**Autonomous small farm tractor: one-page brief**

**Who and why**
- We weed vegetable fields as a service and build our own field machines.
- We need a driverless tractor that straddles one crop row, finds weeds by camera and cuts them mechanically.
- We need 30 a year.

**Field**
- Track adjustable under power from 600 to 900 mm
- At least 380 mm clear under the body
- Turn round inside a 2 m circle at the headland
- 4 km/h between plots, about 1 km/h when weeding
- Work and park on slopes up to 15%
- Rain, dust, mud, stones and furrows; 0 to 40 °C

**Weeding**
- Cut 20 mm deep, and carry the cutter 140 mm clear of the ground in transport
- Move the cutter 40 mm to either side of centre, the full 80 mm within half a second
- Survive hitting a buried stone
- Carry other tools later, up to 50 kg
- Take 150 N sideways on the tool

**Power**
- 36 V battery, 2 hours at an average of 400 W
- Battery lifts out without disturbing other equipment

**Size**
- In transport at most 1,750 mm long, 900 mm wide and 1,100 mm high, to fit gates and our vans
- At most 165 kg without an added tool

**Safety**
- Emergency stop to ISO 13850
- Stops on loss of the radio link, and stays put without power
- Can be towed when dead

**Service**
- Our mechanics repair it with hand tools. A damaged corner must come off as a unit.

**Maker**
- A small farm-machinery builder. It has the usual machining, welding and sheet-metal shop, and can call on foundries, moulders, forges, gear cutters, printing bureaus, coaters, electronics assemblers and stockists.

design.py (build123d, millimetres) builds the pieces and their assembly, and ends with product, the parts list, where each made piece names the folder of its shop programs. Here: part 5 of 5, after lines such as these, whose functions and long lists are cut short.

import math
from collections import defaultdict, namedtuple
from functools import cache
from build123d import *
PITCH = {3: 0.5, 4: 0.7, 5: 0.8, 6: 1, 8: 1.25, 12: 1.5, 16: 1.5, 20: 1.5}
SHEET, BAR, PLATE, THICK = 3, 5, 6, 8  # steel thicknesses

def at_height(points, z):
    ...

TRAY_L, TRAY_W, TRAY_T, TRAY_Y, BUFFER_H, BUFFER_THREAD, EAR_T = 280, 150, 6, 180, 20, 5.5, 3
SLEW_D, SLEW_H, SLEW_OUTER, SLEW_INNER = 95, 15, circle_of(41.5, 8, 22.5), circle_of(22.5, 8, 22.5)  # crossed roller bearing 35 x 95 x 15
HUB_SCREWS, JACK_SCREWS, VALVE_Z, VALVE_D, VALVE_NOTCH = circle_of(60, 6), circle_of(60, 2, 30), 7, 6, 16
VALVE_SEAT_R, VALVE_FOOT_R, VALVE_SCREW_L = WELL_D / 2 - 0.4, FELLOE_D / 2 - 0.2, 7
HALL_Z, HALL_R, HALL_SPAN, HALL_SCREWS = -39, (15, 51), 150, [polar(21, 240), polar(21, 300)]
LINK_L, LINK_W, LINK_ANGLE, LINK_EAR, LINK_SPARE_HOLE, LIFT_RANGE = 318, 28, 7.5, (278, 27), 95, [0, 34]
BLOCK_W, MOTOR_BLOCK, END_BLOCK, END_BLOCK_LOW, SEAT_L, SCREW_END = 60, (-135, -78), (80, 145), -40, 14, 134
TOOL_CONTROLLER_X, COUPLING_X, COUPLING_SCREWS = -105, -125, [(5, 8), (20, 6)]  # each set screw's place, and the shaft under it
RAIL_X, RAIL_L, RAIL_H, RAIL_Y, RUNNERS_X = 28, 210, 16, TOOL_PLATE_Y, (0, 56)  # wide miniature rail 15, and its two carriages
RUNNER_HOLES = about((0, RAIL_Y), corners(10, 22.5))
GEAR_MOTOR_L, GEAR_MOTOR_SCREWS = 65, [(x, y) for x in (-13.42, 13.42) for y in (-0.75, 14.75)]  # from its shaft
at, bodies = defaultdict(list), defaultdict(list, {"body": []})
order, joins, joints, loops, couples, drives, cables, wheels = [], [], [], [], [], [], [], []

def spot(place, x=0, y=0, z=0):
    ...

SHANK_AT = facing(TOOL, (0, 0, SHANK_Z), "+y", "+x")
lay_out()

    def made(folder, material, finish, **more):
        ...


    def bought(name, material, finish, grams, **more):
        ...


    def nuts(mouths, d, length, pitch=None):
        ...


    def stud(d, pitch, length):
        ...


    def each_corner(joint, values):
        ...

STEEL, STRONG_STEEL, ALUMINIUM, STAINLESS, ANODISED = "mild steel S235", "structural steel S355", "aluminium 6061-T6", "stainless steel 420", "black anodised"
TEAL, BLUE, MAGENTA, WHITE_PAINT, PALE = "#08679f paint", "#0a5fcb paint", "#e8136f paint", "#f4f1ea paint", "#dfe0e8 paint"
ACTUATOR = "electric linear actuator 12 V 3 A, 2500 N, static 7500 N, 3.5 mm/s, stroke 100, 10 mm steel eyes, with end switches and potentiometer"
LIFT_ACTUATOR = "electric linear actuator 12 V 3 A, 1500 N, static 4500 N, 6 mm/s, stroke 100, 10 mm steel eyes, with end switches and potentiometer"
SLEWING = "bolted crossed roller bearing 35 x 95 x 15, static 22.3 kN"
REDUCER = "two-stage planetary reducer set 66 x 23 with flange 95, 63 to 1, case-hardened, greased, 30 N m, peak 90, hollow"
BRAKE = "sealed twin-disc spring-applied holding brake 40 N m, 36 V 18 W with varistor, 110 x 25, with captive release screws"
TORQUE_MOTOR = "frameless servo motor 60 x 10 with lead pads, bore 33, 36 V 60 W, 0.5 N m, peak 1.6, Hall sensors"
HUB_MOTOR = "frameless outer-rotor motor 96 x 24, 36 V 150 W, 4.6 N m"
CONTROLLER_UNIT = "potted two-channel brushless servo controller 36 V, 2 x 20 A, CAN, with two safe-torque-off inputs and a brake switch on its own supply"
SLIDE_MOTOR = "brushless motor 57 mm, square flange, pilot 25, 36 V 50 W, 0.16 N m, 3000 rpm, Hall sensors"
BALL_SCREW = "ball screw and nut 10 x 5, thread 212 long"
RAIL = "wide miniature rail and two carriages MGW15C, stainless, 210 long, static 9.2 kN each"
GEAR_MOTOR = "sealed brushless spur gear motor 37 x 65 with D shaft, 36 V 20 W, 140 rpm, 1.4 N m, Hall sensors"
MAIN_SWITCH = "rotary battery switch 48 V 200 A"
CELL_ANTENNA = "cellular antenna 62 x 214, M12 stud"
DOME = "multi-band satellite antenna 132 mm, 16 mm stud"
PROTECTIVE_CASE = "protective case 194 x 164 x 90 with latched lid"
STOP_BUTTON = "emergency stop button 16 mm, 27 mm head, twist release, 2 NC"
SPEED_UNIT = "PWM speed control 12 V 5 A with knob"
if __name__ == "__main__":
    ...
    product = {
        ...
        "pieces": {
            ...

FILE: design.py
            "Cheek": made("cheek", STRONG_STEEL, "zinc steel"),
            "Sleeve": made("sleeve", STEEL, "zinc steel"),
            "Shank": made("shank", STEEL, BLUE),
            "Tool foot": made("tool_foot", STRONG_STEEL, BLUE),
            "Blade bearing block": made("bearing_block", ALUMINIUM, ANODISED),
            "Blade hub": made("blade_hub", "steel C45", "blackened steel"),
            "Blade": made("blade", "steel C45", "black paint"),
            "Tyre": bought("tubeless lug tyre 3.50-7, 380 x 94, 180 kg", "rubber", "#2b2624 rubber", 2200),
            "Valve": bought("angled tubeless tyre valve for a hollow screw M6 x 0.75, with cap", "brass", "brass", 12, threads=nuts([(0, 0, 0)], VALVE_D, -6, 0.75)),
            "Valve screw": bought("hollow screw M6 x 0.75 x 7 with bonded seal, for the tyre valve", "brass", "brass", 3, threads=[stud(VALVE_D, 0.75, VALVE_SCREW_L)]),
            "Spring pin": bought("slotted spring pin ISO 8752 2.5 x 6, heavy duty", "spring steel", "oiled spring steel", 0.2),
            "Axle bush": bought("nylon cable bush 8 x 6.4 x 11", "PA6", "white plastic", 0.2),
            "Actuator gearbox": bought(ACTUATOR, "zinc", "#a9a4a6 paint", 380),
            "Actuator tube": bought(ACTUATOR, "aluminium", "aluminium", 170),
            "Actuator nose": bought(ACTUATOR, "PA6", "black plastic", 10),
            "Actuator motor": bought(ACTUATOR, "steel", "zinc steel", 290),
            "Actuator rod": bought(ACTUATOR, "stainless steel", "stainless steel", 250),
            "Lift actuator gearbox": bought(LIFT_ACTUATOR, "zinc", "#a9a4a6 paint", 380),
            "Lift actuator tube": bought(LIFT_ACTUATOR, "aluminium", "aluminium", 170),
            "Lift actuator nose": bought(LIFT_ACTUATOR, "PA6", "black plastic", 10),
            "Lift actuator motor": bought(LIFT_ACTUATOR, "steel", "zinc steel", 290),
            "Lift actuator rod": bought(LIFT_ACTUATOR, "stainless steel", "stainless steel", 250),
            "Leg bush": bought("flanged composite bush 20 x 23 x 16.5, flange 30", "mild steel strip with sintered bronze and PTFE lining", "bronze", 16),
            "Link bush": bought("flanged plain bush 12 x 14 x 12, flange 20, plastic", "filled pa6 with solid lubricant", "dark grey plastic", 1),
            "Slewing outer ring": bought(SLEWING, "bearing steel", "ground steel", 371),
            "Slewing inner ring": bought(SLEWING, "bearing steel", "ground steel", 249, threads=nuts(at_height(SLEW_INNER, SLEW_H), 4, -SLEW_H)),
            "Steering seal": bought("shaft seal 55 x 63 x 5, NBR", "rubber NBR", "black rubber", 7),
            "Hub seal": bought("shaft seal 25 x 40 x 7, NBR", "rubber NBR", "black rubber", 8),
            "Blade seal": bought("shaft seal 16 x 28 x 7, NBR", "rubber NBR", "black rubber", 5),
            "Circlip": bought("shaft circlip DIN 471 12 x 1, groove 11.5 x 1.1", "spring steel", "blackened spring steel", 0.5),
            "Reducer ring": bought(REDUCER, "steel", "blackened steel", 230),
            "Reducer sun": bought(REDUCER, "steel", "steel", 5),
            "Reducer carrier": bought(REDUCER, "steel", "steel", 230),
            "Steering stator": bought(TORQUE_MOTOR, "laminated silicon steel", "steel", 68),
            "Steering windings": bought(TORQUE_MOTOR, "copper, potted", "copper", 70),
            "Steering Hall sensors": bought(TORQUE_MOTOR, "glass-epoxy board", "green", 2.4),
            "Steering magnets": bought(TORQUE_MOTOR, "steel ring with neodymium magnets", "nickel", 54),
            "Hub stator": bought(HUB_MOTOR, "laminated silicon steel", "steel", 640, threads=nuts(at_height(HALL_SCREWS, HALL_Z), 3, 7)),
            "Hub windings": bought(HUB_MOTOR, "copper", "copper", 330),
            "Hub magnets": bought(HUB_MOTOR, "neodymium magnets", "nickel", 160),
            "Wheel brake": bought(BRAKE, "steel", "black paint", 1130),
            "Wheel brake disc": bought(BRAKE, "steel with friction linings", "dark grey paint", 35),
            "Brake release screw": bought(BRAKE, "stainless steel", "stainless steel", 3),
            "Brake seal": bought(BRAKE, "rubber NBR", "black rubber", 7),
            "Brake O-ring": bought(BRAKE, "rubber NBR", "black rubber", 0.3),
            "Key": bought("parallel key DIN6885 A 5 x 5 x 20, steel C45", "steel C45", "steel", 3.7),
            "Wave washer": bought("wave spring washer 12.2 x 17 x 0.4, three waves, free height 1.6, 150 N at 1.0", "spring steel", "oiled spring steel", 0.35, flexible=True),
            "Shim 8x12": bought("shim ring 8 x 12 x 1", "steel", "steel", 0.5),
            "Large washer M12": bought("large or penny washer ISO7093 M12, 37 x 3, zinc steel", "steel", "zinc steel", 22),
            "Motor controller": bought(CONTROLLER_UNIT, "ASA", "white plastic", 130),
            "Controller heat sink": bought(CONTROLLER_UNIT, "aluminium", ANODISED, 45),
            "Controller terminals": bought(CONTROLLER_UNIT, "PA6", "#7fc98a plastic", 15),
            "Slide motor": bought(SLIDE_MOTOR, "steel", "black paint", 510),
            "Slide motor shaft": bought(SLIDE_MOTOR, "steel", "steel", 28),
            "Coupling": bought("beam coupling 20 x 25, bores 8 and 6, for set screws", "aluminium", "aluminium", 16, threads=[{"male": False, "d": 4, "pitch": PITCH[4], "from": [-10, 0, z], "to": [-d / 2, 0, z]} for z, d in COUPLING_SCREWS]),
            "Ball screw": bought(BALL_SCREW, "bearing steel", "bright steel", 140, threads=[{"male": True, "d": 8, "pitch": 1, "from": [0, 0, MOTOR_BLOCK[1] - 21], "to": [0, 0, MOTOR_BLOCK[1] - SEAT_L]}]),
            "Ball nut": bought(BALL_SCREW, "bearing steel", "grey steel", 80),
            "Rail": bought(RAIL, "bearing steel", "ground steel", 600),
            "Runner": bought(RAIL, "bearing steel", "ground steel", 140, threads=nuts(at_height(RUNNER_HOLES, RAIL_H), 4, -4.5)),
            "End sensor": bought("inductive proximity sensor M8 x 1, flush, range 2 mm, 5 to 30 V", "brass", "nickel", 7, threads=[{"male": True, "d": 8, "pitch": 1, "from": [0, 0, -SHEET], "to": [0, 0, 17]}]),
            "Blade motor": bought(GEAR_MOTOR, "steel", "#e8e6e2 paint", 250, threads=nuts(at_height(GEAR_MOTOR_SCREWS, 0), 3, -4)),
            "Blade motor shaft": bought(GEAR_MOTOR, "steel", "steel", 7),
            "Battery": bought("LiFePO4 battery 36 V 30 Ah, 60 A, with protection board and thermistor", "ABS", "dark grey plastic", 10500),
            "Fuse": bought("bolt-down fuse 60 A 58 V in its holder", "PA6", "black plastic", 70),
            "Contactor": bought("contactor 100 A 48 V with mirror contact and precharge resistor, coil 12 V with diode", "PBT-GF30", "black plastic", 280),
            "Fuse block": bought("six-way blade fuse block 58 V 100 A, fuses 4 x 25 A and 2 x 10 A", "PA6", "black plastic", 120),
            "Twin fuse": bought("holder for two blade fuses 58 V, 15 A and 5 A", "PA6", "black plastic", 25),
            "Bus bar": bought("bus bar 100 A, six studs", "brass", "nickel", 110),
            "Converter": bought("DC-DC converter 36 V to 12 V, 20 A, with enable input", "aluminium", "aluminium", 280),
            "Logic converter": bought("DC-DC converter 36 V to 12 V, 5 A, current-limited", "aluminium", "aluminium", 70),
            "Logic fuse": bought("holder for two blade fuses 32 V, 3 A and 2 A", "PA6", "black plastic", 25),
            "Stop relay": bought("two-channel safety relay 12 V, four force-guided paths 48 V 6 A, with feedback loop, reset and watchdog inputs", "PA6", "yellow plastic", 150),
            "Brake fuse": bought("holder for one blade fuse 58 V, 4 A", "PA6", "black plastic", 14),
            "Computer": bought("fanless computer 12 V 20 W with CAN, inertial unit and cellular modem", "aluminium", ANODISED, 620),
            "Receiver": bought("RTK satellite receiver with correction radio, USB 5 V", "aluminium", "#b02020 paint", 120),
            "Tool computer": bought("vision computer 12 V 10 W", "aluminium", ANODISED, 250),
            "Camera": bought("sealed USB camera 5 V", "aluminium", ANODISED, 60),
            "Rubber mount": bought("rubber buffer mount 15 x 20 M4, two tapped holes", "rubber", "black rubber", 9, threads=nuts([(0, 0, 0)], 4, BUFFER_THREAD) + nuts([(0, 0, BUFFER_H)], 4, -BUFFER_THREAD)),
            "Plate grommet": bought("rubber grommet for a 14 mm hole in 6 mm plate", "rubber EPDM", "black rubber", 1.5),
            "Grommet": bought("rubber grommet for a 16 mm hole in 3 mm sheet, bore 8.5", "rubber EPDM", "black rubber", 2),
            "Bracket grommet": bought("rubber grommet for a 14 mm hole in 10 mm plate", "rubber EPDM", "black rubber", 1.5),
            "Case grommet": bought("rubber grommet for an 8 mm hole in a 4 mm wall, bore 4.5", "rubber EPDM", "black rubber", 0.6),
            "Small grommet": bought("rubber grommet for an 8 mm hole in a 2 mm wall, bore 4", "rubber EPDM", "black rubber", 0.5),
            "Lead bush": bought("sealing grommet for four 1.8 mm leads, for an 8 mm hole in a 2 mm wall", "rubber EPDM", "black rubber", 0.5),
            "Main switch": bought(MAIN_SWITCH, "PA6-GF30", "#55535a plastic", 170),
            "Main switch knob": bought(MAIN_SWITCH, "PA6-GF30", "red plastic", 20),
            "Main switch gasket": bought("panel gasket 62 x 62 x 1.2 for the battery switch", "rubber EPDM", "black rubber", 2.5),
            "Charging socket": bought("charging socket 48 V 15 A with cap, M20", "PA6", "black plastic", 30, threads=[stud(20, 1.5, 12)]),
            "Socket nut": bought("panel nut M20 x 1.5", "PA6", "black plastic", 3, threads=nuts([(0, 0, 0)], 20, 5)),
            "Radio adapter": bought("USB Wi-Fi adapter with two aerials, 5 V", "ABS", "black plastic", 70),
            "Radio dongle": bought("USB radio dongle with aerial, 5 V", "ABS", "black plastic", 30),
            "Cell antenna": bought(CELL_ANTENNA, "ASA", "#e4dfe8 plastic", 130),
            "Cell antenna base": bought(CELL_ANTENNA, "aluminium", "aluminium", 190, threads=[stud(12, 1.75, 16)]),
            "Whip antenna": bought("whip antenna 900 MHz, M12 stud", "TPU", "black plastic", 55, threads=[stud(12, 1.75, 14)]),
            "Dome": bought(DOME, "ASA", "white plastic", 170),
            "Dome bumper": bought(DOME, "TPU", "red plastic", 15),
            "Dome base": bought(DOME, "aluminium", "#17405e paint", 190, threads=[stud(16, 2, 14)]),
            "Case": bought(PROTECTIVE_CASE, "ABS", "black plastic", 290),
            "Case lid": bought(PROTECTIVE_CASE, "ABS", "#2e2a30 plastic", 170),
            "Stop button": bought(STOP_BUTTON, "PA6", "chrome", 20, threads=[stud(16, 1, 14)]),
            "Stop button head": bought(STOP_BUTTON, "PA6", "red plastic", 6),
            "Stop button nut": bought("panel nut M16 x 1", "brass", "nickel", 4, threads=nuts([(0, 0, 0)], 16, 4, 1)),
            "Speed control": bought(SPEED_UNIT, "ABS", "#19b5bd plastic", 70),
            "Speed control knob": bought(SPEED_UNIT, "ABS", "black plastic", 3),
            "Tape": bought("cloth tape 40 wide", "fabric", "#9b9096 fabric", 3),
            "Upright tie": bought("cable tie 3.6 x 140, nylon, 180 N", "PA6", "green plastic", 0.7, flexible=True),
            "Plate tie": bought("cable tie 3.6 x 300, nylon, 180 N", "PA6", "white plastic", 1.3, flexible=True),
            "Cap screw M3x6": {"bought": "ISO4762 M3x6"},
            "Cap screw M3x12": {"bought": "ISO4762 M3x12"},
            "Cap screw M3x16": {"bought": "ISO4762 M3x16"},
            "Cap screw M4x10": {"bought": "ISO4762 M4x10"},
            "Cap screw M4x12": {"bought": "ISO4762 M4x12"},
            "Cap screw M4x16": {"bought": "ISO4762 M4x16"},
            "Cap screw M4x18": {"bought": "ISO4762 M4x18"},
            "Cap screw M4x30": {"bought": "ISO4762 M4x30"},
            "Cap screw M4x35": {"bought": "ISO4762 M4x35"},
            "Cap screw M4x45": {"bought": "ISO4762 M4x45", "finish": "zinc steel"},
            "Cap screw M5x8": {"bought": "ISO4762 M5x8"},
            "Cap screw M5x16": {"bought": "ISO4762 M5x16"},
            "Button screw M3x5": {"bought": "ISO7380 M3x5"},
            "Button screw M3x6": {"bought": "ISO7380 M3x6"},
            "Button screw M3x8": {"bought": "ISO7380 M3x8"},
            "Button screw M4x8": {"bought": "ISO7380 M4x8"},
            "Button screw M4x10": {"bought": "ISO7380 M4x10"},
            "Button screw M5x12": {"bought": "ISO7380 M5x12"},
            "Button screw M5x16": {"bought": "ISO7380 M5x16"},
            "Button screw M8x12": {"bought": "ISO7380 M8x12", "finish": "zinc steel"},
            "Button screw M8x20": {"bought": "ISO7380 M8x20", "finish": "zinc steel"},
            "Button screw M8x40": {"bought": "ISO7380 M8x40", "finish": "zinc steel"},
            "Bolt M6x12": {"bought": "ISO4017 M6x12"},
            "Shear bolt": bought("hexagon bolt ISO 4017 M4 x 40, class 4.8", "mild steel", "zinc steel", 4, threads=[stud(4, PITCH[4], 40)]),
            "Bolt M6x45": {"bought": "ISO4017 M6x45"},
            "Bolt M6x60": {"bought": "ISO4017 M6x60"},
            "Bolt M8x40": {"bought": "ISO4017 M8x40"},
            "Bolt M8x50": {"bought": "ISO4017 M8x50"},
            "Bolt M8x60": {"bought": "ISO4017 M8x60"},
            "Bolt M12x110": {"bought": "ISO4017 M12x110"},
            "Lock nut M4": {"bought": "ISO10511 M4"},
            "Lock nut M5": {"bought": "ISO7040 M5"},
            "Lock nut M6": {"bought": "ISO7040 M6"},
            "Lock nut M8": {"bought": "ISO7040 M8"},
            "Lock nut M12": {"bought": "ISO7040 M12"},
            "Band screw": {"bought": "ISO7380 M4x10", "finish": "blackened steel"},
            "Cap plug": {"bought": "ISO7380 M3x5", "finish": "stainless steel"},
            "Thin nut M12": {"bought": "ISO4035 M12"},
            "Thin nut M16": {"bought": "ISO4035 M16"},
            "Axle nut": {"bought": "ISO4032 M20x1.5"},
            "Thin nut M8x1": {"bought": "ISO4035 M8x1"},
            "Sunk screw M3x8": {"bought": "ISO10642 M3x8"},
            "Sunk screw M4x30": {"bought": "ISO10642 M4x30"},
            "Set screw M4x6": {"bought": "ISO4026 M4x6"},
            "Tapping screw 2.9x9.5": {"bought": "TAPPING 2.9x9.5"},
            "Tapping screw 4.2x16": {"bought": "TAPPING 4.2x16"},
            "Washer M8": {"bought": "ISO7089 M8"},
            "Washer M6": {"bought": "ISO7089 M6"},
            "Clinch standoff": {"bought": "STANDOFF M3x12"},
            "Insert M3": {"bought": "INSERT M3x5"},
            "Gland M12": {"bought": "GLAND M12"},
            "Gland M16": {"bought": "GLAND M16"},
            "Coax gland": bought("cable gland M16 x 1.5, IP68, with insert for four 3 mm cables", "PA6", "black plastic", 8, threads=[stud(16, 1.5, 8)]),
            "USB gland": bought("cable gland M16 x 1.5, IP68, with insert for two 4 mm cables", "PA6", "black plastic", 8, threads=[stud(16, 1.5, 8)]),
            "Gland nut M12": bought("hex lock nut M12x1.5, 15 across flats, 2.8 high", "brass", "nickel", 2.3, threads=nuts([(0, 0, 0)], 12, 2.8)),
            "Gland nut M16": bought("hex lock nut M16x1.5, 19 across flats, 2.8 high", "brass", "nickel", 3.1, threads=nuts([(0, 0, 0)], 16, 2.8)),
            "Sensor magnet": {"bought": "MAGNET 6x2.5"},
            "O-ring": {"bought": "ORING 109x1.5"},
            "Bearing 608 inner ring": {"bought": "BEARING 608"},
            "Bearing 608 outer ring": {"bought": "BEARING 608"},
            "Bearing 6001 inner ring": {"bought": "BEARING 6001"},
            "Bearing 6001 outer ring": {"bought": "BEARING 6001"},
            "Bearing 6005 inner ring": {"bought": "BEARING 6005"},
            "Bearing 6005 outer ring": {"bought": "BEARING 6005"},
            "Bearing 6801 inner ring": {"bought": "BEARING 6801"},
            "Bearing 6801 outer ring": {"bought": "BEARING 6801"},
            "Bearing 6902 inner ring": {"bought": "BEARING 6902"},
            "Bearing 6902 outer ring": {"bought": "BEARING 6902"},
        },
        "bodies": dict(bodies),
        "joins": joins,
        "joints": joints,
        "loops": loops,
        "couples": couples,
        "drives": drives,
        "rolls": {"along": [1, 0, 0], "wheels": wheels},
        "digs": ["Blade-1"],
        "tools": [{"on": "Tool plate-1", "at": spot(SHANK_AT), "payload_kg": 50}],
        "cables": cables,
        "order": order,
        "show": [
            {"move": {"roll": 300, **each_corner("leg", [30] * 4), **each_corner("steering", [30, -30] * 2)}, "seconds": 1.5},
            {"move": {"lift": LIFT_RANGE[1], "blade": 720}, "seconds": 1},
            {"move": {"roll": 550, "cross slide": 40, "blade": 1800}, "seconds": 0.8, "steady": True},
            {"move": {"roll": 800, "cross slide": -40, "blade": 2880}, "seconds": 0.8, "steady": True},
            {"move": {"lift": 0, "cross slide": 0}, "seconds": 0.7},
            {"move": {"roll": 1000, **each_corner("leg", [0] * 4), **each_corner("steering", [0] * 4)}, "seconds": 0.8},
            {"move": each_corner("steering", [63, -63, 63, -63]), "seconds": 0.8},
        ],
        "spec": {"grams": 130000, "volts": 36, "watts": 400, "run_hours": 2, "loads": [{"on": "Tool plate-1", "newtons": 500, "way": [0, 0, -1]}, {"on": "Tool foot-1", "newtons": 150, "way": [0, 1, 0]}]},
    }
